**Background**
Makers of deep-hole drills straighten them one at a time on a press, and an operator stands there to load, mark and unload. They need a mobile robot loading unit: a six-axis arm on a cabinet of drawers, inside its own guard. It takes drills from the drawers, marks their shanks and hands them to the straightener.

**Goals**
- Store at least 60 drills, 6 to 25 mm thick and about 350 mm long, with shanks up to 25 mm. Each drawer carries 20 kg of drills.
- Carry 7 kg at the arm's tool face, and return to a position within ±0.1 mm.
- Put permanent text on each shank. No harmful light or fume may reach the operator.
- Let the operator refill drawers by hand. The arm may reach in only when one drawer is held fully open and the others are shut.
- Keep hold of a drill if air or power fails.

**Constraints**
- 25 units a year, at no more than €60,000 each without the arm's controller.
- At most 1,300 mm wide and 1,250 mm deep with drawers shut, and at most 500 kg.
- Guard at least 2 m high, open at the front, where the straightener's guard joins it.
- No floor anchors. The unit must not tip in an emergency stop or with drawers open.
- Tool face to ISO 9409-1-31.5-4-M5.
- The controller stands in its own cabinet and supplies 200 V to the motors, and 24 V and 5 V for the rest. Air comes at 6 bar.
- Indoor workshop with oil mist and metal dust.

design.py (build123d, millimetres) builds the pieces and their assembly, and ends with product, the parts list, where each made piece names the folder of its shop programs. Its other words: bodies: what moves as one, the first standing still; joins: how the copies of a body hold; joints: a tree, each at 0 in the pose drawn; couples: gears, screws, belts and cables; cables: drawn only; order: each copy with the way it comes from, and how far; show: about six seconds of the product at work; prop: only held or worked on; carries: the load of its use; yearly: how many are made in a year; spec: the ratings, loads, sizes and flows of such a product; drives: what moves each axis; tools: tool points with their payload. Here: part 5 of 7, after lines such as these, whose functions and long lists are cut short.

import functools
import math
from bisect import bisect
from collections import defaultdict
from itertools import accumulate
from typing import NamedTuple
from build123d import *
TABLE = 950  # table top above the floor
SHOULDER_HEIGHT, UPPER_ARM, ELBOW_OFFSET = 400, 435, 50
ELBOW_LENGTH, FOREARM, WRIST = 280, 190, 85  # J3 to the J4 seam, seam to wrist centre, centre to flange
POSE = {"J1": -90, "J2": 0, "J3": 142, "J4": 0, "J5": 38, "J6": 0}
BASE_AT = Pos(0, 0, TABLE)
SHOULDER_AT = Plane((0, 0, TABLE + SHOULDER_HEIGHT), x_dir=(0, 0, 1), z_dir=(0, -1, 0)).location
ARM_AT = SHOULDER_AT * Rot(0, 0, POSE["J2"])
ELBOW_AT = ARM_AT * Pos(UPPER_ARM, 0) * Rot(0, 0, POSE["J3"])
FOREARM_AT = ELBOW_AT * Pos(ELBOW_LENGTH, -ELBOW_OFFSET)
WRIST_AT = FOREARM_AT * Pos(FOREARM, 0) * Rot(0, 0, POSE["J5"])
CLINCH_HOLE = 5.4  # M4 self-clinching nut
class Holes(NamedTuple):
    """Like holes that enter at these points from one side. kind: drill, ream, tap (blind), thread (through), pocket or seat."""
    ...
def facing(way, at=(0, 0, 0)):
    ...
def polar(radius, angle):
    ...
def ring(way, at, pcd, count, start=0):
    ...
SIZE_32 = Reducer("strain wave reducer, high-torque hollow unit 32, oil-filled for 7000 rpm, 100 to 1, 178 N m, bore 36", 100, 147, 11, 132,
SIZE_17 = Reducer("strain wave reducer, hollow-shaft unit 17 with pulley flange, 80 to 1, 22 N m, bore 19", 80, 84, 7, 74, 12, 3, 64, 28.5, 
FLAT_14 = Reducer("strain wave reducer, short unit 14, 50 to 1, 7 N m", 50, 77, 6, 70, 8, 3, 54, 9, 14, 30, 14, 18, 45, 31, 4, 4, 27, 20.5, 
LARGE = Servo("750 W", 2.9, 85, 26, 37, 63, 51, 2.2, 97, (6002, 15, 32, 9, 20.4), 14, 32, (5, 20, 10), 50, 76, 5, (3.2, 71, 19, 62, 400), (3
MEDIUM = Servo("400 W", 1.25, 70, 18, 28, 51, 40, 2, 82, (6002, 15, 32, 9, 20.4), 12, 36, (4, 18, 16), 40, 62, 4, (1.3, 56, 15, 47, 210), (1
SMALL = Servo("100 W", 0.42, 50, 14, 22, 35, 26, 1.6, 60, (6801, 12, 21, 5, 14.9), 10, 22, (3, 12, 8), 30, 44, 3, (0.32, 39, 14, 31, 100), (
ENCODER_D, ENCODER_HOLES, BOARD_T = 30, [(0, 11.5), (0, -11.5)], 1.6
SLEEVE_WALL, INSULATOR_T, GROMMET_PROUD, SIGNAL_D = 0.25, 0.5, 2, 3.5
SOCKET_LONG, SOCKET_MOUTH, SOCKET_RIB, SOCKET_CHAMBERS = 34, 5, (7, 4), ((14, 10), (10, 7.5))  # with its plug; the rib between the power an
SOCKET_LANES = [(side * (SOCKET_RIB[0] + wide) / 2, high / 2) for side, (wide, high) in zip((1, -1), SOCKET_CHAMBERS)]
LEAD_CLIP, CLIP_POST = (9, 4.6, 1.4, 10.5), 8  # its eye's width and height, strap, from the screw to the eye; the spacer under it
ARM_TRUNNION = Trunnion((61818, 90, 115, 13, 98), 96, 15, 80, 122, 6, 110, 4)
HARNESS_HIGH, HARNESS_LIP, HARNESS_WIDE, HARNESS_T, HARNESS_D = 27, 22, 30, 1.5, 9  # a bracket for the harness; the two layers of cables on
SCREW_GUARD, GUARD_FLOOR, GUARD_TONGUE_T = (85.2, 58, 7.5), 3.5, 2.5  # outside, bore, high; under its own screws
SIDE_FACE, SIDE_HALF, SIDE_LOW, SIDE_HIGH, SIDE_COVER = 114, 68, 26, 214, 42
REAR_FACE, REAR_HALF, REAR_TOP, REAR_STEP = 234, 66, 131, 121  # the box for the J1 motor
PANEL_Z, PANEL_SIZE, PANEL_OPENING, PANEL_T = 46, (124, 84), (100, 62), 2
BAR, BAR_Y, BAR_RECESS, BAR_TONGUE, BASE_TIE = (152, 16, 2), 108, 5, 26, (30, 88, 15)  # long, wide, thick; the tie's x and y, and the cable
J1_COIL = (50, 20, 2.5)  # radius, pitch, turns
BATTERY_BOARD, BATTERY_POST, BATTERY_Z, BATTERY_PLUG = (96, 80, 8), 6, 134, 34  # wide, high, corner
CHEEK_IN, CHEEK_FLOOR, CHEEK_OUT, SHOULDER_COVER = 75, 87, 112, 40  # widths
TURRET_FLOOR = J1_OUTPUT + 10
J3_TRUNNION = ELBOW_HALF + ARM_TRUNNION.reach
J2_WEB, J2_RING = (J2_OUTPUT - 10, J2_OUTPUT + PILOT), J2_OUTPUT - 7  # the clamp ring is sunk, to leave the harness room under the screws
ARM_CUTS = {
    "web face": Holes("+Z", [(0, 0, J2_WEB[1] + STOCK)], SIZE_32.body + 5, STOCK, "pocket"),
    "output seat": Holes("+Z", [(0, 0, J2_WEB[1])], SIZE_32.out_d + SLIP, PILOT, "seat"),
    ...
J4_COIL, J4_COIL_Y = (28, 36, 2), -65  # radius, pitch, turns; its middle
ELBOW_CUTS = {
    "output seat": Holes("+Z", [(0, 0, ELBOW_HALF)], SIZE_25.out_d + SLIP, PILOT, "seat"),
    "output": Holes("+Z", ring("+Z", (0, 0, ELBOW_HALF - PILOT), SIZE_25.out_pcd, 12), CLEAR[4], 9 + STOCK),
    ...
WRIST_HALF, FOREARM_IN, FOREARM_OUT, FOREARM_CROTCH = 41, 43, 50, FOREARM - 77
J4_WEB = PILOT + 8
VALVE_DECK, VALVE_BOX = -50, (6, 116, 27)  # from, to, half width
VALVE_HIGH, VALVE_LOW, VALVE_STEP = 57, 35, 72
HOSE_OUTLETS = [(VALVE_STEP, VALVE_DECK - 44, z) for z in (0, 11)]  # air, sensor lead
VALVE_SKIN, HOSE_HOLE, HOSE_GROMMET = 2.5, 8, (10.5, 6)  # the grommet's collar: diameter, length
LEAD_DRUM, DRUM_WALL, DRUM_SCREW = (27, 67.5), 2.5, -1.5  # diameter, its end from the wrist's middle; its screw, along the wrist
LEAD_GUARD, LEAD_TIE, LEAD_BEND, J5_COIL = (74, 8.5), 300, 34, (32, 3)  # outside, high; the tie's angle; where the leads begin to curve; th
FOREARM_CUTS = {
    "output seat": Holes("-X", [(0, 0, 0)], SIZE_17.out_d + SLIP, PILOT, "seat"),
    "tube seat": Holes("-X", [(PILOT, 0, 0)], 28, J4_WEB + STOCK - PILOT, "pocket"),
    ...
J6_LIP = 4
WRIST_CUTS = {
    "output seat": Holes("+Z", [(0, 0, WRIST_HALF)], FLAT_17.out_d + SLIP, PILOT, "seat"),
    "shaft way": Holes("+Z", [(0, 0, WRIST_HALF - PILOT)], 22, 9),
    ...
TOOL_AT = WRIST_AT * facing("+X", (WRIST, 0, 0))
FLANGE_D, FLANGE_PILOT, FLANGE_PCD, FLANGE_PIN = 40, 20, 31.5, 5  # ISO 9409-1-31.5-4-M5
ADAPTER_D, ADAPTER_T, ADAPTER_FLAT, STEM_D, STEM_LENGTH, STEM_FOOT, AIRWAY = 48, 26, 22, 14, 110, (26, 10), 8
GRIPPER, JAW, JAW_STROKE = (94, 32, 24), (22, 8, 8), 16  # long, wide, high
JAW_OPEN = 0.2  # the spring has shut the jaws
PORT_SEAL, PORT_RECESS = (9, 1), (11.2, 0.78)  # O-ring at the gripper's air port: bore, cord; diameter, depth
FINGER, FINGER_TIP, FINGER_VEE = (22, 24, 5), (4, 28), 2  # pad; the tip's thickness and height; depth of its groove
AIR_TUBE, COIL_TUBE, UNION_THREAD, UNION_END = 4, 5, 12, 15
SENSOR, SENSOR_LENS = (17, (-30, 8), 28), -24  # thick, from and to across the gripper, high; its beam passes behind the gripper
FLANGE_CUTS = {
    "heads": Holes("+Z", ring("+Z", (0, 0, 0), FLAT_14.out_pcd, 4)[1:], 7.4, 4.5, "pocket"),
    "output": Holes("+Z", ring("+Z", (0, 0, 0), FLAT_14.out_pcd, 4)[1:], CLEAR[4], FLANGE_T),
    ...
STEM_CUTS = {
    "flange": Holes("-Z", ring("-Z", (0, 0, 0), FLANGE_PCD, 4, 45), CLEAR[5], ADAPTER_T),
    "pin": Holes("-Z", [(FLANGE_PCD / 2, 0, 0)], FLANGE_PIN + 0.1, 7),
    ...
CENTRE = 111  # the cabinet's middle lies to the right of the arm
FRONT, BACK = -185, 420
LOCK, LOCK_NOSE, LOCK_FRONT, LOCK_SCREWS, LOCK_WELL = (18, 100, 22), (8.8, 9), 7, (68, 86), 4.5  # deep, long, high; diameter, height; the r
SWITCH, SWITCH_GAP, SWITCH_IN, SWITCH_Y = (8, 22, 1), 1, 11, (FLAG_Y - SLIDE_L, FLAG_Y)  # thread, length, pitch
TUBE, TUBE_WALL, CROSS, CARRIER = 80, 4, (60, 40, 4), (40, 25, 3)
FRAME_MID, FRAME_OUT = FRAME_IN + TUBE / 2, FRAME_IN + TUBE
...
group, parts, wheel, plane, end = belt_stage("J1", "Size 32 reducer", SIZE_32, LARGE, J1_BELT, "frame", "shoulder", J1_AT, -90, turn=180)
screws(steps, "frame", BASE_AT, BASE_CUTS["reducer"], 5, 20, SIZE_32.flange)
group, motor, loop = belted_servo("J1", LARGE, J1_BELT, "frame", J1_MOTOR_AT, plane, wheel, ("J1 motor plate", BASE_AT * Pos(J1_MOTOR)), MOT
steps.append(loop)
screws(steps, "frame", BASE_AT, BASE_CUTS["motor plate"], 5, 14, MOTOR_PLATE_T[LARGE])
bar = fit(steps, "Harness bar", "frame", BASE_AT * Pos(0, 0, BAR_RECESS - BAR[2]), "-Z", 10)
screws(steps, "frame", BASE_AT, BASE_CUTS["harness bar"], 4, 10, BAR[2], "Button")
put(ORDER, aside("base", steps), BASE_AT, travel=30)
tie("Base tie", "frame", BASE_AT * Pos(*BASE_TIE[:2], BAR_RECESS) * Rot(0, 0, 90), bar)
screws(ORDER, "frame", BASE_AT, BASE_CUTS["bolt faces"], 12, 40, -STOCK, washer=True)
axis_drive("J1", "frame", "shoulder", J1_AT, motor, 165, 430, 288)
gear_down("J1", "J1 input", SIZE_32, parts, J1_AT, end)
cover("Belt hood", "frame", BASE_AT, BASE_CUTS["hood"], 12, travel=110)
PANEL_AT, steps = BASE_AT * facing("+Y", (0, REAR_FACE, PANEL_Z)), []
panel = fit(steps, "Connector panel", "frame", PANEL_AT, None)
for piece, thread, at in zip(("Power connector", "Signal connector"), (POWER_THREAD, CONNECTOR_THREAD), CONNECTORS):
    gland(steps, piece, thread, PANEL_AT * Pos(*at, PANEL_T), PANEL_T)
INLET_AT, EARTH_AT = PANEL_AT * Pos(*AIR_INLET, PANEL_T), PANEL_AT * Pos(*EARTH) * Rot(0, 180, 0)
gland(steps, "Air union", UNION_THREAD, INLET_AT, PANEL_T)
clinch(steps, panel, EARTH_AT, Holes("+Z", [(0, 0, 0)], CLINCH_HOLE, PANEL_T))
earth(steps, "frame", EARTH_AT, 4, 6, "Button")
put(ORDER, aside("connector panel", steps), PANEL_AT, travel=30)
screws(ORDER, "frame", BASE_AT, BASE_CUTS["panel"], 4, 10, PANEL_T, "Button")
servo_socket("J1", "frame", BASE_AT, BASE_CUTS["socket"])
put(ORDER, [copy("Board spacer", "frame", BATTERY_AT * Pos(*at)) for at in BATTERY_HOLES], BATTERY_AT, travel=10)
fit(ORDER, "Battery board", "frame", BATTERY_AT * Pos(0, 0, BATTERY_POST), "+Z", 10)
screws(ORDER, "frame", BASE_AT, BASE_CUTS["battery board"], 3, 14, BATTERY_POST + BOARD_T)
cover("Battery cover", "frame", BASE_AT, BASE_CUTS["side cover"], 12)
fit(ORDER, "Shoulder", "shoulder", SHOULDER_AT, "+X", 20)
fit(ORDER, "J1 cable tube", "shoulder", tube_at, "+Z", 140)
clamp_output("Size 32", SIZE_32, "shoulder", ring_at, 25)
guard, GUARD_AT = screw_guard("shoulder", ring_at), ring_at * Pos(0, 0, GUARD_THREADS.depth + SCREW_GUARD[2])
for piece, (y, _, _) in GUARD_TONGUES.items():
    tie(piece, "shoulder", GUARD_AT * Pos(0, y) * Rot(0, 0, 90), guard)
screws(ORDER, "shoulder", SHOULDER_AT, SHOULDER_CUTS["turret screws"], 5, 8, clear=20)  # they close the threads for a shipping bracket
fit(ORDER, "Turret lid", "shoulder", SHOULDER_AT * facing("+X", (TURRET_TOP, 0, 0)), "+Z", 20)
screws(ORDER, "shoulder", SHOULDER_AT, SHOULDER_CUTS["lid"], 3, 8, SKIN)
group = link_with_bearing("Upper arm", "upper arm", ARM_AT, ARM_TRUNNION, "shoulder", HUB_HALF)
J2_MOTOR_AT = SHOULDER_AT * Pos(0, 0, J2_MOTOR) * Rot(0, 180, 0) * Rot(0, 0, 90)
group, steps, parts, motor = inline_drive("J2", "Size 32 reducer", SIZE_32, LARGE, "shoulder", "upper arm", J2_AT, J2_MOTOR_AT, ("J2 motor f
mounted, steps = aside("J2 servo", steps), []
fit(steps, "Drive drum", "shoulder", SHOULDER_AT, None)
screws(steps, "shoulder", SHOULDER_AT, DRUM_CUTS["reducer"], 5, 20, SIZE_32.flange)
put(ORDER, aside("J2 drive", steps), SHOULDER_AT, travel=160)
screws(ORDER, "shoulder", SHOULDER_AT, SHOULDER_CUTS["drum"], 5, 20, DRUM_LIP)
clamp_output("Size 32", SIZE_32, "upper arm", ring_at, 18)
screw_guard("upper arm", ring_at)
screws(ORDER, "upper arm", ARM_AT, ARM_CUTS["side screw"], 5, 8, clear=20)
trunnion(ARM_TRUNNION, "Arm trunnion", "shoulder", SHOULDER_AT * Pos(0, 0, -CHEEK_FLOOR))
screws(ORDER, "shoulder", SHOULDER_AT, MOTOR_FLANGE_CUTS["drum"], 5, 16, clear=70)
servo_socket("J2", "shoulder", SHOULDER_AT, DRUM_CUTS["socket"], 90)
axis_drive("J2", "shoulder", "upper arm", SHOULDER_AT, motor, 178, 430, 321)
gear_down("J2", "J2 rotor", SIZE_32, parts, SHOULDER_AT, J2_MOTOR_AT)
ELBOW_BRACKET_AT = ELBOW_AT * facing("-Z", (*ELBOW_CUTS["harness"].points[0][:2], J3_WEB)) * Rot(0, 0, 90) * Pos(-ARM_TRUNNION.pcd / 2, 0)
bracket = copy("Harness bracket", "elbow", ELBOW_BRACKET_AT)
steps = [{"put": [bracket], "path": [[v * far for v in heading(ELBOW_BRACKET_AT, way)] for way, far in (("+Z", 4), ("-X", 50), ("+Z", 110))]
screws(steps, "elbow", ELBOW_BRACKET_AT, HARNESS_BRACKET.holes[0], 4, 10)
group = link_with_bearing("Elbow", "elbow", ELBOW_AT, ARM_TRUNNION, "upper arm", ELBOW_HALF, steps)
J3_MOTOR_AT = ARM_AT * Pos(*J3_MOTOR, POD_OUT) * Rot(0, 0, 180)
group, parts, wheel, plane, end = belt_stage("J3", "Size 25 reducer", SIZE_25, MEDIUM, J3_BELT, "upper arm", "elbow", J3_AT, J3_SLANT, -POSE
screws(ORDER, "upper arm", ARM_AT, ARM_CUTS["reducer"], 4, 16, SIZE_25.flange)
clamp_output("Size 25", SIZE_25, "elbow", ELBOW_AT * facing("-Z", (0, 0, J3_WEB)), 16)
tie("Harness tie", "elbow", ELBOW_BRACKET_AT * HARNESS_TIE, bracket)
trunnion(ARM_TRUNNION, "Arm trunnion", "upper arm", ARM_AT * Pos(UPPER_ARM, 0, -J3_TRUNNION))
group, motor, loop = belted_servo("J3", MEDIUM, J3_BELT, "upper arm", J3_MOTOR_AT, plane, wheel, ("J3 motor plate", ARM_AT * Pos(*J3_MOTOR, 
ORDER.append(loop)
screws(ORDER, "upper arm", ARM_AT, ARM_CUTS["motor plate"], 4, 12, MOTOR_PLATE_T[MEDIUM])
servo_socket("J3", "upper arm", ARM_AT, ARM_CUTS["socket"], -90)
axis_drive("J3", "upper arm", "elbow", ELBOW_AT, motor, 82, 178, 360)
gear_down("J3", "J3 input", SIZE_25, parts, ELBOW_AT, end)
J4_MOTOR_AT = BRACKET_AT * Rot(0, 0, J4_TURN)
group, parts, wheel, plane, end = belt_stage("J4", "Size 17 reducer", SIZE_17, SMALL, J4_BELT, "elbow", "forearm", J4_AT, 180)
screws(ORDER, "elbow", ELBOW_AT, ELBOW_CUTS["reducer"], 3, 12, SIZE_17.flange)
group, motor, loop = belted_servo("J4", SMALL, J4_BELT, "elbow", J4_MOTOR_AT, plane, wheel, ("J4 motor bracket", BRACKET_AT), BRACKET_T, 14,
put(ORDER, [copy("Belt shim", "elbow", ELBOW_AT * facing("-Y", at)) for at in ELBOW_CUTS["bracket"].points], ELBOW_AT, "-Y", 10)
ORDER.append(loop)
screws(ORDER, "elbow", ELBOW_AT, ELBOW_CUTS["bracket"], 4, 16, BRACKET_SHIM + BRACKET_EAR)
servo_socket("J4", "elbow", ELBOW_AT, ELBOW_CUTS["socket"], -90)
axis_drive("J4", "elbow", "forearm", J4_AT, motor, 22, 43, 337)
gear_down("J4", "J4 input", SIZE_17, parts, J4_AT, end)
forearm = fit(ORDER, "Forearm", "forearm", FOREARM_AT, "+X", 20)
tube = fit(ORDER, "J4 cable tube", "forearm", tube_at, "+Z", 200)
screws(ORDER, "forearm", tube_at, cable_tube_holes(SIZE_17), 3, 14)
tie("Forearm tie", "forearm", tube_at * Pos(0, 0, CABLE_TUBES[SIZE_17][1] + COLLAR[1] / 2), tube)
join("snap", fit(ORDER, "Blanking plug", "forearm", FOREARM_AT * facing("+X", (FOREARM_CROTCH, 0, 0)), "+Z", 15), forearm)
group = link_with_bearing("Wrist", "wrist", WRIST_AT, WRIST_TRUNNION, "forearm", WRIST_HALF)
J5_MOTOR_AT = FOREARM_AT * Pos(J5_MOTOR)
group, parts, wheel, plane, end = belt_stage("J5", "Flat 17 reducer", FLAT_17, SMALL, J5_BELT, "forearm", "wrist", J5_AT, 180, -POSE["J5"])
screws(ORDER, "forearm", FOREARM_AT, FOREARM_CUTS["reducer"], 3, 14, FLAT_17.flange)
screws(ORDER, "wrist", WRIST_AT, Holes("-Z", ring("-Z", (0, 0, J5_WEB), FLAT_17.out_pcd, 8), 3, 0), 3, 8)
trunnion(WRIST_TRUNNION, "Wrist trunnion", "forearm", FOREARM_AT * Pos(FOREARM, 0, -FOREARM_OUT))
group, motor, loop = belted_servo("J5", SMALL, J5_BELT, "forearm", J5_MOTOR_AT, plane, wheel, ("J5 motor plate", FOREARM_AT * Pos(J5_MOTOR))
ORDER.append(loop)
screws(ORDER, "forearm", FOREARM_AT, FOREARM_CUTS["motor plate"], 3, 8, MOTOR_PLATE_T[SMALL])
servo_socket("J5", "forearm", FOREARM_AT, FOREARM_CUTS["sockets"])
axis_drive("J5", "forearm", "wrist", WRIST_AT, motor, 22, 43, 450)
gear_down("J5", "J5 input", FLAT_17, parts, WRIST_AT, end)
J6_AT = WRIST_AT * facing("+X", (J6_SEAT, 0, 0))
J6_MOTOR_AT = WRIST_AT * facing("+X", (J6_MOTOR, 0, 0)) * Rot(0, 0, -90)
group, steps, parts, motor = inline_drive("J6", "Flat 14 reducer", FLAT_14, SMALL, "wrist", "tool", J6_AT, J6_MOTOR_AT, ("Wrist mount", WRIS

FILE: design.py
put(ORDER, aside("J6 drive", steps), J6_AT, travel=110)
screws(ORDER, "wrist", WRIST_AT, WRIST_CUTS["reducer"], 3, 16, J6_LIP + FLAT_14.flange, clear=25)
servo_socket("J6", "forearm", FOREARM_AT, FOREARM_CUTS["sockets"], k=1)
fit(ORDER, "Lead guard", "forearm", FOREARM_AT * facing("-Z", (FOREARM, 0, -FOREARM_OUT)), "+Z", 15)
screws(ORDER, "forearm", FOREARM_AT, FOREARM_CUTS["lead guard"], 3, 10, 4)
DRUM_AT = WRIST_AT * facing("-Z")
drum = fit(ORDER, "Lead drum", "wrist", DRUM_AT, "+Z", 45)
screws(ORDER, "wrist", J6_MOTOR_AT, DRUM_THREAD, 3, 8, DRUM_FLOOR - SMALL.case / 2)
tie("Lead tie", "wrist", DRUM_AT * Rot(0, 0, LEAD_TIE) * facing("-X", (LEAD_DRUM[0] / 2, 0, LEAD_DRUM[1] - LEAD_BAND / 2)), drum)
CLIP_AT = FOREARM_AT * facing("-Z", FOREARM_CUTS["clip"].points[0]) * Pos(0, 0, CLIP_POST)
fit(ORDER, "Clip spacer", "forearm", CLIP_AT * Pos(0, 0, -CLIP_POST), "+Z", 15)
fit(ORDER, "Lead clip", "forearm", CLIP_AT, "+Z", 15)
screws(ORDER, "forearm", FOREARM_AT, FOREARM_CUTS["clip"], 3, 16, CLIP_POST + 2 * LEAD_CLIP[2])
axis_drive("J6", "wrist", "tool", J6_AT, motor, 7, 23, 720)
gear_down("J6", "J6 rotor", FLAT_14, parts, J6_AT, J6_MOTOR_AT)

# ---------------------------------------------------------------- tool
flange = fit(ORDER, "Tool flange", "tool", TOOL_AT, "+Z", 10)
screws(ORDER, "tool", TOOL_AT, FLANGE_CUTS["heads"], 4, 12, -FLANGE_CUTS["heads"].depth, clear=25)
dowels(ORDER, "tool", flange, TOOL_AT, FLANGE_CUTS["pin"], 7)
steps = []
stem = fit(steps, "Tool stem", "tool", TOOL_AT, None)
# The plug goes in loose and is then expanded in its hole
join("press", stem, fit(steps, "Airway plug", "tool", TOOL_AT * Pos(0, 0, -4), "-Z", 15))
AIR_ELBOW_AT = TOOL_AT * facing("-X", STEM_CUTS["air port"].points[0]) * Rot(0, 0, 180)
fit(steps, "Air elbow", "tool", AIR_ELBOW_AT, "+Z", 10)
fit(steps, "Distance sensor", "tool", TOOL_AT, "+X", 10)
screws(steps, "tool", TOOL_AT, STEM_CUTS["sensor"], 3, 16, SENSOR[0] - 6)
dowels(steps, "tool", stem, TOOL_AT, STEM_CUTS["dowels"], STEM_CUTS["dowels"].depth)
put(ORDER, aside("stem", steps), TOOL_AT, travel=15)
screws(ORDER, "tool", TOOL_AT, Holes("+Z", ring("+Z", (0, 0, ADAPTER_T), FLANGE_PCD, 4, 45), 5, 0), 5, 35)
GRIPPER_AT = TOOL_AT * Pos(0, 0, STEM_LENGTH)
jaws_at = [GRIPPER_AT * Rot(0, 0, turn) * Pos(JAW_OPEN, 0, GRIPPER[2] + 2) for turn in (0, 180)]
gripper = [copy("Gripper body", "tool", GRIPPER_AT), *(copy("Gripper jaw", f"jaw {k + 1}", at) for k, at in enumerate(jaws_at))]
steps = []
put(steps, gripper)
fit(steps, "Port seal", "tool", GRIPPER_AT * Pos(0, 0, PORT_RECESS[1] - PORT_SEAL[1] / 2), "-Z", 5)
put(ORDER, aside("gripper", steps), TOOL_AT, travel=10)
screws(ORDER, "tool", TOOL_AT, STEM_CUTS["gripper"], 4, 22, GRIPPER[2] - 10, clear=25)
# A spring shuts the jaws and air opens them, so the drill stays held when air or power fails.
for k, at in enumerate(jaws_at):
    fit(ORDER, "Finger", f"jaw {k + 1}", at, "+Z", 10)
    screws(ORDER, f"jaw {k + 1}", at, jaw_threads(), 3, 10, FINGER[2])
    JOINTS.append({"name": f"jaw {k + 1}", "type": "slide", "on": "tool", "moves": f"jaw {k + 1}", "at": point(at, (JAW[0] / 2, 0, -5)), "axis": heading(at, "+X"), "range": [0, JAW_STROKE - JAW_OPEN]})
DRIVES.append({"joint": "jaw 1", "by": gripper[:2], "rated": 90, "peak": 90, "speed": 100})
COUPLES.append({"follows": "jaw 2", "drive": "jaw 1", "ratio": 1, "between": [gripper[2], gripper[1]], "unit": True})

# ---------------------------------------------------------------- covers of the arm
fit(ORDER, "Air valve", "forearm", FOREARM_AT, "-Y", 10)
screws(ORDER, "forearm", FOREARM_AT, FOREARM_CUTS["valve"], 3, 25, VALVE[2])
fit(ORDER, "Terminal strip", "forearm", FOREARM_AT, "-Y", 10)
screws(ORDER, "forearm", FOREARM_AT, FOREARM_CUTS["terminals"], 3, 14, TERMINALS[1])
valve_cover = cover("Valve cover", "forearm", FOREARM_AT, FOREARM_CUTS["valve cover"], 8)
for piece, at in zip(("Hose grommet", "Lead grommet"), HOSE_OUTLETS):
    join("snap", fit(ORDER, piece, "forearm", FOREARM_AT * facing("+X", at), "+Z", 10), valve_cover)
cover("Near forearm cover", "forearm", FOREARM_AT, FOREARM_CUTS["near cover"], 10)
cover("Far forearm cover", "forearm", FOREARM_AT, FOREARM_CUTS["far cover"], 10)
cover("Elbow cover", "elbow", ELBOW_AT, ELBOW_CUTS["cover"], 10)
cover("Near arm cover", "upper arm", ARM_AT, ARM_CUTS["near cover"], 12)
cover("Far arm cover", "upper arm", ARM_AT, ARM_CUTS["far cover"], 12)
near = cover("Near shoulder cover", "shoulder", SHOULDER_AT, Holes("+Z", shoulder_cover_seats(True), 4, 0), 10)
cover("Far shoulder cover", "shoulder", SHOULDER_AT * FLIP, Holes("+Z", shoulder_cover_seats(False), 4, 0), 12)
join("snap", fit(ORDER, "Shoulder cap", "shoulder", SHOULDER_AT * Pos(0, 0, CHEEK_OUT + SHOULDER_COVER), "+Z", 20), near)

# ---------------------------------------------------------------- laser marker
MARKER_ORIGIN = Pos(*MARKER_AT, TABLE)
LASER_AT = MARKER_ORIGIN * Pos(MARKER[0] / 2, LASER_FRONT)
BEAM_AT, NECK_AT, steps = LASER_AT * facing("-Y", (0, 0, BEAM_Z)), LASER_AT * Pos(0, -BEAM_REACH, BEAM_Z + TUBE / 2) * Rot(0, 0, 180), []
CHAMBER_AT = BEAM_AT * Pos(0, 0, CHAMBER_FLANGE[1])
HATCH_AT, PURGE_AT, EXTRACTOR_AT = CHAMBER_AT * Pos(0, 0, CHAMBER_LENGTH), *(CHAMBER_AT * facing("-Y", CHAMBER_CUTS[port].points[0]) for port in ("inlet", "outlet"))
chamber = fit(steps, "Marking chamber", "frame", CHAMBER_AT, None)
join("weld", chamber, fit(steps, "Chamber plate", "frame", BEAM_AT, "-Z", 20), fit(steps, "Hatch flange", "frame", HATCH_AT, "+Z", 20))
neck = fit(steps, "Chamber neck", "frame", NECK_AT, "+Z", 20)
join("weld", chamber, neck)  # all three seams run right round, light-tight
gland(steps, "Purge filter", CONNECTOR_THREAD, PURGE_AT, TUBE_WALL)
group, steps = aside("chamber", steps), []
fit(steps, "Laser marker", "frame", LASER_AT, None)
put(steps, group, BEAM_AT, travel=50)
screws(steps, "frame", LASER_AT, chamber_threads(), 5, 14, CHAMBER_FLANGE[1])
fit(steps, "Beam stop", "frame", HATCH_AT * Pos(0, 0, HATCH[2]), "+Z", 20)
screws(steps, "frame", HATCH_AT, HATCH_THREADS, 5, 10, BEAM_STOP_T)
STOP_AT, STOP_SWITCH_AT = HATCH_AT * Pos(0, 0, HATCH[2]), HATCH_AT * Pos(STOP_SWITCH_X, STOP_SWITCH_Y[1], HATCH[2] + STOP_SPACER[2])
put(steps, [copy("Switch spacer", "frame", HATCH_AT * Pos(*p)) for p in STOP_THREADS[1].points], HATCH_AT, travel=10)
fit(steps, "Stop switch", "frame", STOP_SWITCH_AT, "+Z", 20)
screws(steps, "frame", HATCH_AT, STOP_THREADS[1], 4, 16, STOP_SPACER[2] + STOP_SWITCH[2] - STOP_SWITCH[3])
fit(steps, "Stop magnet", "frame", STOP_AT * Pos(STOP_SWITCH_X, STOP_SWITCH_Y[0], BEAM_STOP_T), "+Z", 20)
screws(steps, "frame", STOP_AT, STOP_THREADS[0], 4, 12, STOP_SWITCH[2] - STOP_SWITCH[3])
fit(steps, "Fume extractor", "frame", EXTRACTOR_AT, "+Z", 10)
screws(steps, "frame", EXTRACTOR_AT, extractor_holes(), 5, 8)
NECK_SENSOR_AT = NECK_AT * facing("-Y", (0, -NECK[1] / 2 - SWITCH[1], NECK_SENSOR)) * FLIP
fit(steps, "Neck sensor", "frame", NECK_SENSOR_AT, "-Z", 10)
fit(steps, "Lock nut M8", "frame", NECK_AT * facing("-Y", NECK_HOLE.points[0]), "+Z", 25)
put(ORDER, aside("laser", steps), WORLD)
screws(ORDER, "frame", WORLD, face_holes(LASER_FEET, 6, TABLE), 6, 18, 6)
MARKER_GLAND_AT = MARKER_ORIGIN * facing("-X", (0, *MARKER_GLAND))
for piece, sheet, place in (("Marker left side", MARKER_LEFT, standing(0, MARKER_T, 0, (1, 0, 0), (0, 1, 0))), ("Marker right side", MARKER_RIGHT, standing(MARKER[0], MARKER[1] - MARKER_T, 0, (-1, 0, 0), (0, -1, 0)))):
    steps = []
    side = fit(steps, piece, "frame", MARKER_ORIGIN * place, None)
    for holes in sheet.holes[:3]:
        clinch(steps, side, MARKER_ORIGIN * place, holes)
    if sheet == MARKER_LEFT:
        gland(steps, "Marker gland", GLAND_THREAD, MARKER_GLAND_AT, MARKER_T)
    put(ORDER, aside(piece.lower(), steps), MARKER_ORIGIN * place, "-Z", 50)
screws(ORDER, "frame", WORLD, face_holes(MARKER_FEET, 6, TABLE), 6, 18, MARKER_T)
BACK_AT, steps = MARKER_ORIGIN * standing(MARKER[0] / 2, MARKER[1] - MARKER_T, 0, (0, 1, 0), (-1, 0, 0)), []
FAN_AT, FILTER_AT = BACK_AT * Pos(0, FAN_Z) * FLIP, BACK_AT * Pos(0, FAN_Z, MARKER_T)
marker_back = fit(steps, "Marker back", "frame", BACK_AT, None)
clinch(steps, marker_back, FAN_AT, fan_holes(CLINCH_HOLE, 0)._replace(depth=MARKER_T))
clinch(steps, marker_back, FILTER_AT, face_holes(FILTER_SCREWS, CLINCH_HOLE, 0)._replace(depth=MARKER_T))
fit(steps, "Fan", "frame", FAN_AT, "+Z", 10)
screws(steps, "frame", FAN_AT, fan_holes(4, FAN[1]), 4, 30)
filter_frame = fit(steps, "Filter frame", "frame", FILTER_AT, "+Z", 10)
screws(steps, "frame", FILTER_AT, face_holes(FILTER_SCREWS, 4, FILTER_FRAME[2]), 4, 10, 0, "Button")
join("press", filter_frame, fit(steps, "Filter mat", "frame", FILTER_AT, "-X", 130))
put(ORDER, aside("marker back", steps), BACK_AT, travel=40)
screws(ORDER, "frame", BACK_AT, MARKER_PANEL.holes[0], 4, 6, 0, "Button")
for piece, sheet, place in (("Marker panel", MARKER_PANEL, standing(MARKER[0] / 2, MARKER_T, 0, (0, -1, 0), (1, 0, 0))), ("Marker lid", MARKER_LID, Pos(0, 0, MARKER[2]))):
    fit(ORDER, piece, "frame", MARKER_ORIGIN * place, "+Z", 20)
    screws(ORDER, "frame", MARKER_ORIGIN * place, sheet.holes[0], 4, 6, 0, "Button")
join("press", neck, fit(ORDER, "Brush seal", "frame", NECK_AT * Pos(0, 0, NECK[2]), "+Z", 50))

# ---------------------------------------------------------------- guard
# It is open at the front, where the straightener's own guard joins it; that is left out
REAR_Y, frame_screws = BACK + PROFILE / 2, [FRAME_LOW + TUBE + z for z in POST_HOLES]
lugs = Holes("+Y", [(CENTRE - GUARD_X, BACK + PROFILE, GREY_BOX_Z + z) for z in (-16, GREY_BOX[2] + 16)], 8, 0)
post_screw = Holes("-Y", [(CENTRE - GUARD_X + PROFILE, BACK, POST_SCREW)], 8, 0)
hinge_screw = Holes("-X", [(CENTRE + FRAME_OUT, FRONT + PROFILE / 2, HINGE_Z)], 8, 0)
for s in SIDES:
    out = "+X" if s > 0 else "-X"
    put(ORDER, copy("Front guard post", "frame", Pos(CENTRE + s * GUARD_X, FRONT + PROFILE) * Rot(0, 0, 90)), WORLD, out)
    screws(ORDER, "frame", WORLD, Holes(out, [(CENTRE + s * FRAME_OUT, FRONT + PROFILE / 2, z) for z in frame_screws], 8, 0), 8, 60, PROFILE, washer=True)
    put(ORDER, copy("Rear guard post", "frame", Pos(CENTRE + s * (GUARD_X - PROFILE / 2), REAR_Y) * Rot(0, 0, 90 - 90 * s)), WORLD, "+Y")
    screws(ORDER, "frame", WORLD, Holes("+Y", [(CENTRE + s * (GUARD_X - PROFILE), BACK, z) for z in frame_screws], 8, 0), 8, 60, PROFILE, washer=True)
for holes in (lugs, post_screw, hinge_screw):
    for at in holes.points:
        put(ORDER, copy("Slot nut", "frame", facing(holes.way, at)), WORLD, travel=GUARD_TOP - at[2] + 20)


def cross_guard(piece, span, y, z, through, blocks=()):
    rail = copy(piece, "frame", facing("+X", (CENTRE - span / 2, y, z)))
    if blocks:
        steps, spots = [], Holes("-Y", [(CENTRE + x, y - PROFILE / 2, z) for x in blocks], 8, 0)
        put(steps, rail)
        put(steps, [copy("Slot nut", "frame", facing("-Y", at) * Rot(0, 0, 90)) for at in spots.points], WORLD, "+X", span)
        put(steps, [copy("Tie block", "frame", facing("-Y", at)) for at in spots.points], WORLD, "-Y", 10)
        screws(steps, "frame", WORLD, spots, 8, 14, 3)
        rail = aside("top rail", steps)
    put(ORDER, rail, WORLD, travel=GUARD_TOP - z + 30)
    for s, way in ((-1, "-X"), (1, "+X")):
        screws(ORDER, "frame", WORLD, Holes(way, [(CENTRE + s * span / 2, y, z)], 8, 0), 8, through + 20, through, washer=True)


def side_guard(x, z):
    put(ORDER, copy("Side guard rail", "frame", facing("+Y", (x, BACK - SIDE_SPAN, z))), WORLD, travel=GUARD_TOP - z + 30)
    for way, y, through in (("-Y", BACK - SIDE_SPAN, 2 * PROFILE), ("+Y", BACK, PROFILE)):
        screws(ORDER, "frame", WORLD, Holes(way, [(x, y, z)], 8, 0), 8, through + 20, through, washer=True)


def glaze(pane, gasket, place, lift=0):
    steps = []
    sheet = fit(steps, pane, "frame", place * Pos(0, 0, lift), None)
    steps.append({"put": [copy(gasket, "frame", place)], "in_place": "wound"})
    put(ORDER, aside(pane.lower(), steps), WORLD, travel=1500)
    return sheet


cross_guard("Rear guard rail", REAR_SPAN, REAR_Y, GUARD_Z["rear low"], 2 * PROFILE)
pane = glaze("Rear pane", "Rear gasket", facing("-Y", (CENTRE, REAR_Y, (GUARD_Z["rear low"] + GUARD_Z["rear top"]) / 2)))

join("glue", pane, fit(ORDER, "Tie pad", "frame", facing("-Y", (CENTRE - REAR_SPAN / 2 + GASKET_OUT + TIE_PAD[0] / 2 + 2, REAR_Y - PANE_T / 2, TIE_PAD_Z)), "+Z", 10))
cross_guard("Rear guard rail", REAR_SPAN, REAR_Y, GUARD_Z["rear top"], 2 * PROFILE, TIE_BLOCKS)
cross_guard("Front guard rail", FRONT_SPAN, FRONT + PROFILE / 2, GUARD_Z["rear top"], PROFILE)
for s, pane, gasket, lift in ((-1, "Side wall", "Wall gasket", -SIDE_WALL_T / 2), (1, "Side pane", "Side gasket", 0)):
    side_guard(CENTRE + s * GUARD_X, GUARD_Z["side low"])
    glaze(pane, gasket, facing("+X", (CENTRE + s * GUARD_X, *WALL_ORIGIN)), lift)
    side_guard(CENTRE + s * GUARD_X, GUARD_Z["side top"])
WALL_X = CENTRE - GUARD_X + SIDE_WALL_T / 2
for piece, (y, z) in zip(("Marker connector", "Conduit gland", "Conduit gland"), WALL_GLANDS):
    gland(ORDER, piece, GLAND_THREAD, facing("+X", (WALL_X, y, z)), SIDE_WALL_T)
WALL_AIR_AT = facing("+X", (WALL_X, *WALL_AIR))
gland(ORDER, "Air union", UNION_THREAD, WALL_AIR_AT, SIDE_WALL_T)
screws(ORDER, "frame", WORLD, Holes("+X", [(WALL_X, *WALL_SCREW)], 8, 0), 8, 10, 0, "Button", clear=40)
fit(ORDER, "Thin nut M8", "frame", facing("-X", (WALL_X - SIDE_WALL_T, *WALL_SCREW)), "+Z", 15)
screws(ORDER, "frame", WORLD, post_screw, 8, 10, 0, "Button")
fit(ORDER, "Door hinge", "frame", Pos(hinge_screw.points[0]) * Rot(0, 0, 90), "+Y", 10)
screws(ORDER, "frame", WORLD, hinge_screw, 8, 16, HINGE[2], "Button", clear=40)
BOX_AT = Pos(CENTRE - GUARD_X - PROFILE / 2, BACK + PROFILE, GREY_BOX_Z)
put(ORDER, [copy("Terminal box", "frame", BOX_AT), copy("Terminal box door", "frame", BOX_AT)], WORLD, "+Y", 20)
screws(ORDER, "frame", WORLD, lugs, 8, 14, 3)
fit(ORDER, "Conduit gland", "frame", BOX_AT * Pos(grey_gland_thread().points[0]), "+Z", 20)
CONDUIT_TIE_AT = BASE_AT * Pos(CONDUIT_TIE) * Rot(0, 0, 30) * facing("-X")
ORDER.append({"put": [copy("Conduit tie", "frame", CONDUIT_TIE_AT)], "in_place": "tied"})


# ================================================================ cables
# The controller, in a cabinet of its own, is left out, with its fuses, overload trips, contactor and stop circuit; two machine cables bring its rails to the base.
#   Motor rail, 200 V three-phase from six PWM amplifiers behind the main contactor, which the stop circuit opens:
#     J1, J2 750 W (7 A, 17 A peak, 0.75 mm2); J3 400 W (2.6 A, 8 A peak, 0.5 mm2); J4, J5, J6 100 W (1.1 A, 3.3 A peak, 0.2 mm2).
#   Brake rail, 24 V 2.5 A from the controller's brake relay: six spring-applied brakes of 0.2 to 0.45 A, which shut when it drops.
#   Encoder rail, 5 V 0.5 A and one serial pair an axis. The battery's 3.6 V is bridged to all six encoder cables in the signal connector,
#     so the turn counters on the encoder boards run on with the mains off or the machine cables unplugged.
#   Hand rail, 24 V 0.5 A: one output for the air valve (0.35 W), one input for the distance sensor; they part at a terminal strip under the valve cover.
#   Drawer rail, 24 V 1 A through the drawer connector: for each drawer a lock (coil 0.2 A, two contacts) and two switches; 20 poles, and 4 for supply and test pulses.
#     A switch is on only while the flag stands over it: the rear one with the drawer shut, the front one with it right out. A bolt goes home only at these two ends.
#     The arm enters the drawers' zone only while all four bolts report home on both contacts, one drawer's front switch is on, the others' rear switches are on,
#     and every other switch is off; a dead switch or a broken lead takes the permit away. The coils draw the bolts back only once the arm has left the zone.
#   Air, 6 bar: wall union, base union, 4 mm tube, valve, coiled tube, elbow, hollow stem, gripper; the valve opens the jaws, and vents under its cover.
#   Marker rail, 24 V 10 A, from the 19-pole connector in the side wall through a conduit of its own to the laser (8 A), which feeds its fan, the neck sensor
#     and the fume extractor (1.3 A). Three cables lie in that conduit: supply, earth and two interlock pairs from the stop circuit (7 poles);
#     control, with start from the controller, and ready, busy, fault, drill seen and their common back to it (6); and screened Ethernet for the text and layout (5).
#     The controller sends the text, lowers the shank to the beam's height, waits for ready, gives start, and withdraws when busy has dropped. The neck sensor fires nothing:
#     the shutter opens on start, and only while both interlock pairs are closed, the sensor sees a drill and the extractor's flow switch is made.
#     Each interlock pair also runs through one contact of the beam stop's switch, on a lead from the laser (4 poles).
#   Earth comes with the machine cables, and ends on a screw in the connector panel and on one in each servo's shield.
#   Each servo has a power cable from the power connector (U, V, W, earth, brake pair) and a screened encoder cable from the signal connector
#     (5 V, 0 V, battery, data pair). Both are twistable robot cables with thin fluoropolymer insulation, and part at the servo's socket.
#   The harness is tied on both sides of J1 to J5 with the axis at mid-range, so that no pull or twist reaches a contact. It bears 360 degrees a metre; on its shortest line
#     J1 turns 240 degrees each way on 1 m, J2 120 on 0.5, J3 81 on 0.23, J4 200 on 0.6, and J5 120 on the 0.43 m spiral of J6's leads.
# The machine cables inside their conduits are not drawn
HARNESS_RUN = ARM_TRUNNION.flange + HARNESS_HIGH + HARNESS_D - 4.75
FRAMES = {"frame": BASE_AT, "shoulder": SHOULDER_AT, "upper arm": ARM_AT, "elbow": ELBOW_AT, "forearm": FOREARM_AT, "wrist": WRIST_AT, "tool": TOOL_AT}
BLACK, BLUE, GREY, RED = "black rubber", "#2f5fc4 plastic", "#4a4c50 plastic", "red plastic"
EARTH_WIRE = "green and yellow plastic"
# The harness lies in two layers, power (0) and signal (1); the air tube and the hand's cable make the last pair.
LANES = {"J2": ((2.6, 7.5), (-2.6, 7.5)), **{name: ((o, -2), (o, 2.5)) for name, o in (("J3", -9.6), ("J4", -4.7), ("J5", 0), ("J6", 4.7), ("hand", 9.2))}}
POLES = {"J1": ((-9, -6), (-1, -6)), "J2": ((-1, -8), (3, -5)), "J3": ((8, 0), (6, 0)), "J4": ((3, 0), (3, 3)), "J5": ((-2, 0), (0, 0)), "J6": ((-7, 0), (-3, 3)), "hand": (None, (-6, 0)), "battery": (None, (-5, -4))}


def run(body, *spots, frame=None):
    """Points of a cable on one body, in that link's frame; a fourth word is the way the cable runs there."""
    frame = frame or FRAMES[body]
    return [(body, Vector(point(frame, p[:3])), Vector(heading(frame, p[3])) if len(p) > 3 else None) for p in spots]


def lane(body, place, *spots, frame=None):
    """The same beside the harness's middle. It lies flat along the link's y, or along a fifth word; place is that way, and square to the flat."""
    points = []
    for x, y, z, way, *flat in spots:
        along = Vector(heading(WORLD, way))
        square = along.cross(Vector(heading(WORLD, *flat or ["+Y"]))).normalized()
        points.append((*(Vector(x, y, z) + square.cross(along) * place[0] + square * place[1]), way))
    return run(body, *points, frame=frame)


def helix(coil):
    """Along a coil in steps of 45 degrees: the rise, the cosine and sine of the angle, and the slope."""
    radius, pitch, turns = coil
    return [(pitch * k / 8, *polar(1, 45 * k), pitch / (2 * math.pi * radius)) for k in range(round(8 * turns) + 1)]


def cable(d, finish, *legs):
    spots, through = [spot for leg in legs for spot in leg], []
    for k, (body, at, way) in enumerate(spots):
        if way is None:
            way = sum(((b[1] - a[1]).normalized() for a, b in zip(spots[max(k - 1, 0):k + 1], spots[max(k, 1):k + 2])), Vector())
        through.append([body, [round(v, 2) for v in at], [round(v, 4) for v in way.normalized()]])
    return {"d": d, "finish": finish, "through": through}


def from_connector(name, k):
    (x, y), (u, v) = CONNECTORS[k], POLES[name][k]
    return run("frame", (x + u, REAR_FACE + PANEL_T - 8, PANEL_Z - y + v, "-Y"))


def through_j1(name, k):
    """Over the bar's tongue, up the coil, in to the axis and through the tube."""
    (x, y, high), r = BASE_TIE, J1_COIL[0]
    low = BAR_RECESS + high - 4.5
    top = low + 2 + J1_COIL[1] * J1_COIL[2]
    tied = [(x, y + ahead, low, "-Y", "-X") for ahead in (42, -10)]
    wound = [(r * c, -r * s, low + 2 + rise, (-s, -c, slope), (-c, s, 0)) for rise, c, s, slope in helix(J1_COIL)]
    inward = [(-r - 3, 26, top + 3, (-1, 14, 1), "+X"), (-46, 47, top + 5, (12, 11, 1), (1, -1, 0)), (-26, 55, top + 7, (14, 0, 1), "-Y"), (-7, 47, top + 9, (10, -10, 1), (-1, -1, 0)),
              (0, 28, top + 12, (0, -5, 1), "-X"), (0, 9, top + 22, (0, -1, 1), "-X"), (0, 0, top + 46, "+Z", "-X"), (0, 0, 135, "+Z", "-X")]
    return lane("frame", LANES[name][k], *tied, *wound, *inward) + lane("shoulder", LANES[name][k], (-190, 0, 0, "+X"))


def over_guard(place, side):
    """Out of the J1 tube, and along a tongue of the screw guard toward the near side (1) or the far (-1)."""
    level = TURRET_FLOOR + CABLE_TUBES[SIZE_32][1] + GUARD_THREADS.depth + SCREW_GUARD[2] + (4.5 if side < 0 else 11)
    r = 18.5 if side < 0 else 25.5
    turn = [(level - r + r * s, 0, side * (r - r * c), (c, 0, side * s)) for c, s in (polar(1, a) for a in (0, 30, 60, 90))]
    return lane("shoulder", place, *turn, (level, 0, side * 44, (0, 0, side)))


def through_j2(name, k):
    place, tied, clear = LANES[name][k], -CHEEK_FLOOR - HARNESS_RUN, J2_RING - GUARD_THREADS.depth - SCREW_GUARD[2] - 4.5
    return (through_j1(name, k) + over_guard(place, -1) + lane("shoulder", place, (-148.5, 0, -84, "-Z"), (-108, 0, tied, "+X"), (-40, 0, tied, "+X"), (0, 0, -80, "+Z"))
            + lane("upper arm", place, (28, 0, clear, "+X"), (41, -1, clear, (8, -1, 0)), (54, -4, clear + 1.8, (12, -3, 1)), (100, -18, -47, "+X")))


def through_j3(name, k):
    """Along the upper arm, through the J3 trunnion and over the elbow's bracket."""
    place, tied, lip = LANES[name][k], -J3_TRUNNION - HARNESS_RUN, HARNESS_HIGH + 4.25
    return (through_j2(name, k) + lane("upper arm", place, (215, -30, -44, "+X"), (258, -31, -72, (1, 0, -3)), (300, -20, -107, (5, 2, -1)), (345, 0, tied, "+X"), (395, 0, tied, "+X"), (UPPER_ARM, 0, -68, "+Z"))
            + lane("elbow", place, (0, 0, -12, "+Z", "+X"), (0, -8, 8, (0, -1, 1), "+X"))
            + lane("elbow", place, *[(x, 0, lip, "+X", "-Y") for x in (40, HARNESS_WALL + HARNESS_LIP - 2)], frame=ELBOW_BRACKET_AT))


def through_j4(name, k):
    """Round the coil, in to the axis, and through the tube into its collar."""
    (o, v), middle, r = LANES[name][k], LANES["J6"][0][0], J4_COIL[0]
    turned_by = ELBOW_AT * Pos(middle + 6, J4_COIL_Y) * Rot(105, 0, 0)
    wound = lane("elbow", (o - middle, v), *[(rise, -r * s, r * c, (slope, -c, -s), "+X") for rise, c, s, slope in helix(J4_COIL)], frame=turned_by)
    inward = lane("elbow", (o - middle, v), (96, -76, -25, (6, 8, -2), (8, -6, 0)), (122, -55, -18, (10, 4, 4), (4, -10, 0)), (170, -ELBOW_OFFSET, 0, "+X", "-Y"), (190, -ELBOW_OFFSET, 0, "+X", "-Y"))
    return (through_j3(name, k) + lane("elbow", (o - middle, v), (middle + 1.5, -86, 10, (1, -8, -7), "+X")) + wound + inward
            + lane("forearm", (o - middle, v), (J4_WEB + CABLE_TUBES[SIZE_17][1] + COLLAR[1] - 1, 0, 0, "+X", "-Y")))


def across_j5(k):
    """J6's leads: through the clip, in along the spiral to the tie, and round the drum to where they run along it."""
    (_, high, strap, reach), (outer, turns), level = LEAD_CLIP, J5_COIL, LEAD_LEVELS[k]
    inner, first, last = (LEAD_DRUM[0] + (SMALL.leads[2], SIGNAL_D)[k]) / 2, LEAD_TIE + 10, 360 * turns + 90 + POSE["J5"]
    spots = run("forearm", *[(x, (1.9, -2.3)[k] - reach, strap + high / 2, "+X") for x in (-4, 4)], frame=CLIP_AT) + run("forearm", (166, -25 + 2 * k, -level, (2, -1, 0)))
    steps, bend, slope = round((last - first) / 36), level - LEAD_BEND, (outer - inner) / math.radians(last - first)
    for n in range(steps, -1, -1):
        r = inner + (outer - inner) * n / steps
        spots += run("forearm" if n > steps / 2 else "wrist", (r, 0, level, (-slope * (0 < n < steps), -r, 0)), frame=DRUM_AT * Rot(0, 0, first + (last - first) * n / steps))
    start = 180 + math.degrees(math.asin(SMALL.outlets[k][0] / inner))
    for c, s in (polar(1, a) for a in range(90, -1, -15)):
        spots += run("wrist", (inner, 0, LEAD_BEND + bend * s, (0, -s, -c)), frame=DRUM_AT * Rot(0, 0, start + math.degrees(bend * (1 - c) / inner)))
    return spots


def servo_cables(axis, s, link, motor_at, harness, leads):
    """Power and encoder cable from the base to the axis's socket, and from its plug to the servo's grommet; then the cores, each to its own end."""
    (body, socket), (inner, outer), hole = SOCKETS[axis], s.cup, lead_hole(s)
    (y, z), (u, _), gap, under = *s.outlets, s.brake[1] / 2 + 0.75, s.board - BOARD_T - 1.5
    cables, flying = [], []
    for k, (d, finish) in enumerate(((s.leads[2], BLACK), (SIGNAL_D, GREY))):
        ends = [run(body, (end * SOCKET_LONG / 2, *SOCKET_LANES[k], "+X"), frame=socket) for end in (-1, 1)]
        flying.append(ends[1] + leads[k] + run(link, (outer + GROMMET_PROUD + 1, *s.outlets[k], "-X"), frame=motor_at))
        cables += [cable(d, finish, from_connector(axis, k), harness[k], ends[0]), cable(d, finish, flying[k], run(link, (inner, *s.outlets[k], "-X"), frame=motor_at))]
    cores = [(s.leads[0], finish, flying[0], [(inner + 1, y, z, "-X"), (hole + a, b, s.shield_end - 0.5, "+Z"), (hole + a, b, s.case_end + 3.1, "+Z")])
             for finish, (a, b) in zip((RED, "white plastic", BLACK), (polar(0.6 * s.leads[0], turn) for turn in (60, 180, 300)))]
    cores += [(1.1, finish, flying[0], [(inner, y + side, z - 1, "-X"), (s.brake[1] / 2 - 0.3, y + side, z - 1.5, "-X")]) for finish, side in ((RED, -0.7), (BLUE, 0.7))]
    cores += [(0.8, GREY, flying[1], [(inner, u, z, "-X"), (gap, u, z - 3, "-Z"), (gap, u, s.shaft_end + 1.2, "-Z"), (gap - 2.2, u, s.shaft_end - 1.2, "-X"),
                                      (ENCODER_D / 2 + 1, u, s.board - 0.6, "-Z"), (ENCODER_D / 2 - 2.2, u, under, "-X")])]
    cables += [cable(d, finish, jacket, run(link, *spots, frame=motor_at)) for d, finish, jacket, spots in cores]
    ground = run(link, (outer + 6, y + 1, z, (-2, 1, 0)), (*polar(s.tie + 1, 25), s.cap_seat - 9, (-2, 5, -2)), (*polar(s.tie, 50), s.cap_seat - 14, (-1, 1, -0.3)), frame=motor_at)
    return cables + [cable(s.leads[0], EARTH_WIRE, flying[0][:-1], ground, run(link, (0, 6, 9, "-Z"), (0, 6, 4.4, "-Z"), frame=servo_earth(s, motor_at)))]


def valve_lead(o):
    (x, y, z), (u, v, w) = VALVE_POLE, VALVE_PLUG
    between = [(x, -66, z, "-Y"), (54, -73, 10.5, "-X"), (42, -70, 10, "-X"), (38, -66, 6, "-Z")]
    return run("forearm", (x + o, y, z + o, "-Y"), *[(a + o, b + o, c + o, way) for a, b, c, way in between], (u + 2, v + o, w + o, "+X"))


def to_drawer_connector(side, drawer, k):
    """k: 0 and 1 a drawer's switches, 2 its lock."""
    pole = (4 - 4 * k, 6 - 4 * drawer)
    return run("frame", (side * 34, 3 * pole[1], -40 - 6 * (k % 2), "-X" if side > 0 else "+X"), (*pole, -8, "+Z"), frame=DRAWER_CONNECTOR_AT)


def switch_lead(n):
    """Along the inside of its carrier, out at the rear end, and across to the drawer connector."""
    drawer, rear = divmod(n, 2)
    y, along = SWITCH_IN + 9 * (1 - rear), SWITCH_Y[rear] - CARRIER_SET
    return (run("frame", (0, 0, 0, "-Z"), frame=switches[n])
            + run("frame", (13, y, along + 18, "+Z"), (13, y, CARRIER_LENGTH - 4 - 4 * rear, "+Z"), (13, -4.5, CARRIER_LENGTH + 10 - 5 * rear, "-Y"), frame=carriers[drawer])
            + to_drawer_connector(1, drawer, rear))


def lock_lead(drawer):
    """The same from the right side, along the rear panel."""
    return (run("frame", (LOCK_BACK + LOCK[0] / 2, LOCK[1] - LOCK_FRONT, -LOCK[2] / 2, "+Y"), frame=locks[drawer])
            + run("frame", (-13, 16, 180, "+Z"), (-13, 16, CARRIER_LENGTH - 8, "+Z"), (-13, -4.5, CARRIER_LENGTH + 10, "-Y"), frame=carriers[len(locks) + drawer])
            + to_drawer_connector(-1, drawer, 2))


def out_of_base(side):
    return run("frame", (*CONNECTORS[side], 16, "+Z"), (*CONNECTORS[side], 46, "+Z"), frame=PANEL_AT)


def into_wall(k):
    return run("frame", (0, 0, 44, "-Z"), (0, 0, 13, "-Z"), frame=facing("+X", (WALL_X, *WALL_GLANDS[k])))


def into_laser(name, *before):
    holes = LASER_SOCKETS[name]
    return run("frame", *[(0, 0, z, "-Z") for z in (*before, -holes.depth)], frame=LASER_AT * facing(holes.way, holes.points[0]))


def marker_lead(name, above):
    """From the connector in the side wall to its socket in the laser, this far above the conduit's middle."""
    spots = run("frame", (0, 0, 0, "+Z"), frame=facing("+X", (WALL_X, *WALL_GLANDS[0]))) + [(body, at, way and -way) for body, at, way in MARKER_CONDUIT[::-1]] + run("frame", (0, 0, -30, "-Z"), frame=MARKER_GLAND_AT)
    return [(body, at + Vector(0, 0, above), way) for body, at, way in spots] + into_laser(name, 20)


def coil(phase):
    """One of the two spirals from the valve cover to the tool, air tube and sensor lead: they wind about an arc in the arm's plane."""
    spots, (start, end), steps = [], COIL_ARC, 4 * COIL_TURNS
    for k in range(steps + 1):
        at = COIL_AT * Rot(0, 0, start + (end - start) * k / steps) * Pos(COIL_SWEEP, 0) * Rot(-90, 0, 0) * Rot(0, 0, 90 * k + phase)
        spots += run("forearm" if k < 0.6 * steps else "wrist" if k < 0.9 * steps else "tool", (COIL_R, 0, 0, (0, COIL_R, 1.7)), frame=at)
    return spots


COIL_AT, COIL_SWEEP, COIL_R, COIL_TURNS, COIL_ARC = facing("-Y", (-285, 0, 1458)), 130, 15.5, 15, (139, 213)
MARKER_CONDUIT = (run("frame", (0, 0, 13, "+Z"), (0, 0, 44, "+Z"), frame=MARKER_GLAND_AT) + run("frame", (178, 72, 84), (128, 205, 100), (0, 285, 132, "-X"))
                  + run("frame", (0, 0, -8, "+Z"), (0, 0, 8, "+Z"), frame=CONDUIT_TIE_AT) + into_wall(0))
CABLES = [
    *servo_cables("J1", LARGE, "frame", J1_MOTOR_AT,
                  [run("frame", (-52, 170, 44, "-Y"), (-53, 100, 70, (-1, -8, 5)), (-62, 58, 96, (-5, -10, 3)), (-92, -5, 95, (-5, -7, -1)), (-115, -33, 90, (-4, -6, -5)), (-121, -40, 59, (1, 4, -10))),
                   run("frame", (9, 207, 33, (-9, -6, 1)), (-46, 170, 32, (-3, -5, 1)), (-52, 98, 58, (-1, -8, 6)), (-62, 56, 88, (-4, -5, 2)), (-93, 6, 84, (-8, -8, 1)), (-114, -13, 98, (-1, -2, 0)), (-119, -33, 77, (1, 1, -9)))],
                  [run("frame", (-122, 39, 58, (-1, 3, 7)), (-117, 35, 90, (5, -4, 6)), (-83, 38, 105, (5, 4, 1)), (-48, 76, 112, (5, 3, -2)), (-10, 87, 70, (6, 7, -5))),
                   run("frame", (-120, 33, 76, (-1, 2, 12)), (-113, 19, 99, (3, -2, 2)), (-76, 31, 109, (5, 4, 2)), (-44, 70, 118, (7, 5, -2)), (-8, 81, 92, (2, 3, -3)))]),
    *servo_cables("J2", LARGE, "shoulder", J2_MOTOR_AT,
                  [run("frame", (-10, 186, 13, (3, -6, -1))) + through_j1("J2", 0) + over_guard(LANES["J2"][0], 1) + run("shoulder", (-149, 3, 85, (1, -1, 8)), (-132, -23, 110, (4, -8, 1)), (-96, -42, 105, (7, 2, -2))),
                   through_j1("J2", 1) + over_guard(LANES["J2"][1], 1) + run("shoulder", (-151, -4, 90, "+Z"), (-128, -28, 116, (1, -1, 0)), (-82, -46, 112, (1, 0, -0.3)))],
                  [run("shoulder", (-76, 38, 108, (1, 3, 1)), (-28, 72, 123, "+X")), run("shoulder", (-52, 46, 112, (1, 2, 1)), (-22, 63, 124, "+X"))]),
    *servo_cables("J3", MEDIUM, "upper arm", J3_MOTOR_AT,
                  [through_j2("J3", 0) + run("upper arm", (225, -52, -44, "+X"), (272, -58, -72, (1, 0, -2)), (322, -54, -86, "+X")),
                   through_j2("J3", 1) + run("upper arm", (225, -52, -38, "+X"), (280, -53, -70, (1, 0, -2)), (312, -47, -82, "+X"))],
                  [run("upper arm", (324, 22, -86, "-X"), (276, -2, -70, (-1, -1, 3)), (214, -27, -2, "+Z")), run("upper arm", (313, 15, -82, "-X"), (284, -4, -68, (-1, -1, 3)), (219, -22, 4, "+Z"))]),
    *servo_cables("J4", SMALL, "elbow", J4_MOTOR_AT,
                  [through_j3("J4", 0) + run("elbow", (0, -92, 19, (1, -1, 0.6)), (30, -98, 32, "+X"), (98, -68, 39, (3, 2, 0)), (127, -57, 30, (7, -3, -2)), (139, -73, 29, (1, -9, 2)), (132, -97, 27, (-1, -2, -2))),
                   through_j3("J4", 1) + run("elbow", (0, -88, 23.5, (1, -1, 0.6)), (28, -92, 35, "+X"), (96, -62, 41, (3, 2, 0)), (130, -57, 34, (1, -0.3, -0.2)), (144, -80, 29, "-Y"), (138, -105, 32, (-9, -7, 1)), (121, -107, 32, (-7, 3, -2)))],
                  [run("elbow", (138, -114, -40, (6, -5, -2)), (154, -122, -35, (9, -1, 9))), run("elbow", (120, -110, -33, (5, -6, -1)), (151, -126, -31, (10, -1, 5)))]),
    *servo_cables("J5", SMALL, "forearm", J5_MOTOR_AT,
                  [through_j4("J5", 0) + run("forearm", (36, 6, -8, (4, 1, -9)), (41, 8, -50, (1, 0, -1))), through_j4("J5", 1) + run("forearm", (39, 20, -19, (2, 5, -7)), (37, 26, -41, (2, 1, -10)))],
                  [run("forearm", (99, 8.5, -42, "+Z"), (99, 3, -24, "+Z"), (109, 3, -5, "+Z")), run("forearm", (99, 24, -45, (2, -2, 5)), (98, 15, -25, (2, -6, 9)), (102, -2, 5, (-8, -2, 7)))]),
    *servo_cables("J6", SMALL, "wrist", J6_MOTOR_AT,
                  [through_j4("J6", 0) + run("forearm", (37, -7, -5, (3, -3, -4)), (41, -24, -50, (9, -2, -9))), through_j4("J6", 1) + run("forearm", (39, 2, -19, (2, -1, -5)), (38, -5, -44, (3, -1, -8)))],
                  [across_j5(0), across_j5(1)]),
    cable(3, BLACK, from_connector("hand", 1), through_j4("hand", 1),
          run("forearm", (35, -19, -3, (1, -4, 0)), (27, -54, 2, (-1, -10, 2)), (42, -80, 12, (11, 1, 4)), (HAND_POLE[0], -66, HAND_POLE[2], "+Y"), (*HAND_POLE, "+Y"))),
    *(cable(1.1, finish, valve_lead(o)) for finish, o in ((RED, 0.5), (BLACK, -0.5))),
    cable(AIR_TUBE, BLUE, run("frame", (0, 0, 12 - UNION_END, "-Z"), (0, 0, -UNION_END - 1, "-Z"), frame=INLET_AT), run("frame", (44, 195, 45, (0, -5, -6)), (23, 159, 31, (-4, -9, -2))), through_j4("hand", 0),
          run("forearm", (37, -17, 5, (3, -11, 1)), (27, -50, -4, (-11, -10, -3)), (22, -86, -9, (9, -10, 3)), (37, -90, -4, (3, 1, 1)), (VALVE_IN, -74, 0, "+Y"), (VALVE_IN, VALVE_DECK - VALVE[2] + 6, 0, "+Y"))),
    cable(COIL_TUBE, BLUE, run("forearm", (VALVE_OUT, VALVE_DECK - VALVE[2] + 6, 0, "-Y"), (VALVE_OUT, -78, 0, "-Y"), (VALVE_STEP - 4, *HOSE_OUTLETS[0][1:], "+X"), (VALVE_STEP + HOSE_GROMMET[1], *HOSE_OUTLETS[0][1:], "+X")),
          coil(0), run("tool", (0, -13, 10.5, "+Y"), (0, -3, 10.5, "+Y"), frame=AIR_ELBOW_AT)),
    cable(3, BLUE, run("forearm", (*SENSOR_POLE, "-Y"), (SENSOR_POLE[0], -66, SENSOR_POLE[2], "-Y"), (59, -85, 14, "-Y"), (VALVE_STEP - 4, *HOSE_OUTLETS[1][1:], "+X"), (VALVE_STEP + HOSE_GROMMET[1], *HOSE_OUTLETS[1][1:], "+X")), coil(180),
          run("tool", (-6, 34, 16), (ADAPTER_FLAT + SENSOR[0] / 2, 20, 16, "-Y"), (ADAPTER_FLAT + SENSOR[0] / 2, SENSOR[1][1], 16, "-Y"))),
    cable(3, BLACK, from_connector("battery", 1), run("frame", (11, 212, 21, (-4, -1, -2)), (-43, 178, 21, (-4, -9, 2)), (-52, 96, 50, (-1, -5, 3)), (-64, 60, 82, (-4, -8, 3)), (-96, 10, 80, (-9, -7, -1)), (-124, 0, 70, (-7, -1, 1)), (-140, 0, 88, (1, 0, 7)), (-SIDE_FACE - BATTERY_POST - BOARD_T - 5, 0, BATTERY_Z - BATTERY_PLUG, "+X"))),
    cable(2.5, EARTH_WIRE, run("frame", (0, 8, 4, "+Z"), (0, 8, 12, "+Z"), frame=EARTH_AT), run("frame", (-4, REAR_FACE - 20, PANEL_Z + 6, "-X"), (CONNECTORS[0][0] + 4, REAR_FACE + PANEL_T - 8, PANEL_Z + 4, "+Y"))),
    *(cable(3, BLACK, switch_lead(n)) for n in range(len(switches))),
    *(cable(4, BLACK, lock_lead(n)) for n in range(len(locks))),
    cable(3, BLACK, run("frame", (0, 0, 0, "-Z"), frame=NECK_SENSOR_AT), into_laser("sensor", 20)),
    cable(4, BLACK, run("frame", (STOP_SWITCH[0] / 2, 0, STOP_SWITCH[2] / 2, "+X"), (32, 0, -14, "-Z"), frame=STOP_SWITCH_AT), into_laser("stop", 20)),

    cable(3, BLACK, run("frame", (0, -FAN[0] / 2, FAN[1] / 2, "-Y"), (0, -FAN[0] / 2 - 20, FAN[1] / 2, "-Y"), frame=FAN_AT), into_laser("fan", 4)),
    cable(4, BLACK, run("frame", (0, EXTRACTOR[1][0], EXTRACTOR[2] / 2, "-Y"), frame=EXTRACTOR_AT), into_laser("extractor", 10)),
    *(cable(d, finish, marker_lead(name, above)) for name, d, finish, above in (("supply", 10, BLACK, 0), ("control", 5.5, GREY, 8.2), ("data", 5.5, BLUE, -8.2))),
    cable(CONDUIT_D, GREY, MARKER_CONDUIT),
    cable(CONDUIT_D, GREY, out_of_base(0), run("frame", (-115, 366, 48, "-X"), (-250, 280, 66)), into_wall(1)),
    cable(CONDUIT_D, GREY, out_of_base(1), run("frame", (-95, 400, 48, "-X"), (-260, 330, 66)), into_wall(2)),
    cable(AIR_TUBE, BLUE, run("frame", (0, 0, UNION_END - 12, "+Z"), (0, 0, UNION_END + 10, "+Z"), frame=INLET_AT), run("frame", (62, 330, 20, "+Y"), (-90, 385, 10, "-X"), (-300, 350, 40)), run("frame", (0, 0, UNION_END + 10, "-Z"), (0, 0, UNION_END - 12, "-Z"), frame=WALL_AIR_AT)),
]


def copies(name, piece):
    return [place * piece for place in PLACES[name]]


if __name__ == "__main__":
    assembly = Compound(children=[
        *copies("Base", make_base()),  # Base
        *copies("Shoulder", make_shoulder()),  # Shoulder
        *copies("Upper arm", make_upper_arm()),  # Upper arm
        *copies("Elbow", make_elbow()),  # Elbow
        *copies("Forearm", make_forearm()),  # Forearm
        *copies("Wrist", make_wrist()),  # Wrist
        *copies("Battery cover", make_battery_cover()),  # Battery cover
        *copies("Belt hood", make_belt_hood()),  # Belt hood
        *copies("Turret lid", make_turret_lid()),  # Turret lid
        *copies("Near shoulder cover", make_shoulder_cover(True)),  # Near shoulder cover
        *copies("Far shoulder cover", make_shoulder_cover(False)),  # Far shoulder cover
        *copies("Shoulder cap", make_shoulder_cap()),  # Shoulder cap
        *copies("Near arm cover", make_arm_cover(True)),  # Near arm cover
        *copies("Far arm cover", make_arm_cover(False)),  # Far arm cover
        *copies("Elbow cover", make_elbow_cover()),  # Elbow cover
        *copies("Near forearm cover", make_forearm_cover(True)),  # Near forearm cover
        *copies("Far forearm cover", make_forearm_cover(False)),  # Far forearm cover
        *copies("Valve cover", make_valve_cover()),  # Valve cover
        *copies("Hose grommet", make_hose_grommet(COIL_TUBE)),  # Hose grommet
        *copies("Lead grommet", make_hose_grommet(3)),  # Lead grommet
        *copies("750 W housing", make_servo_housing(LARGE)),  # 750 W housing
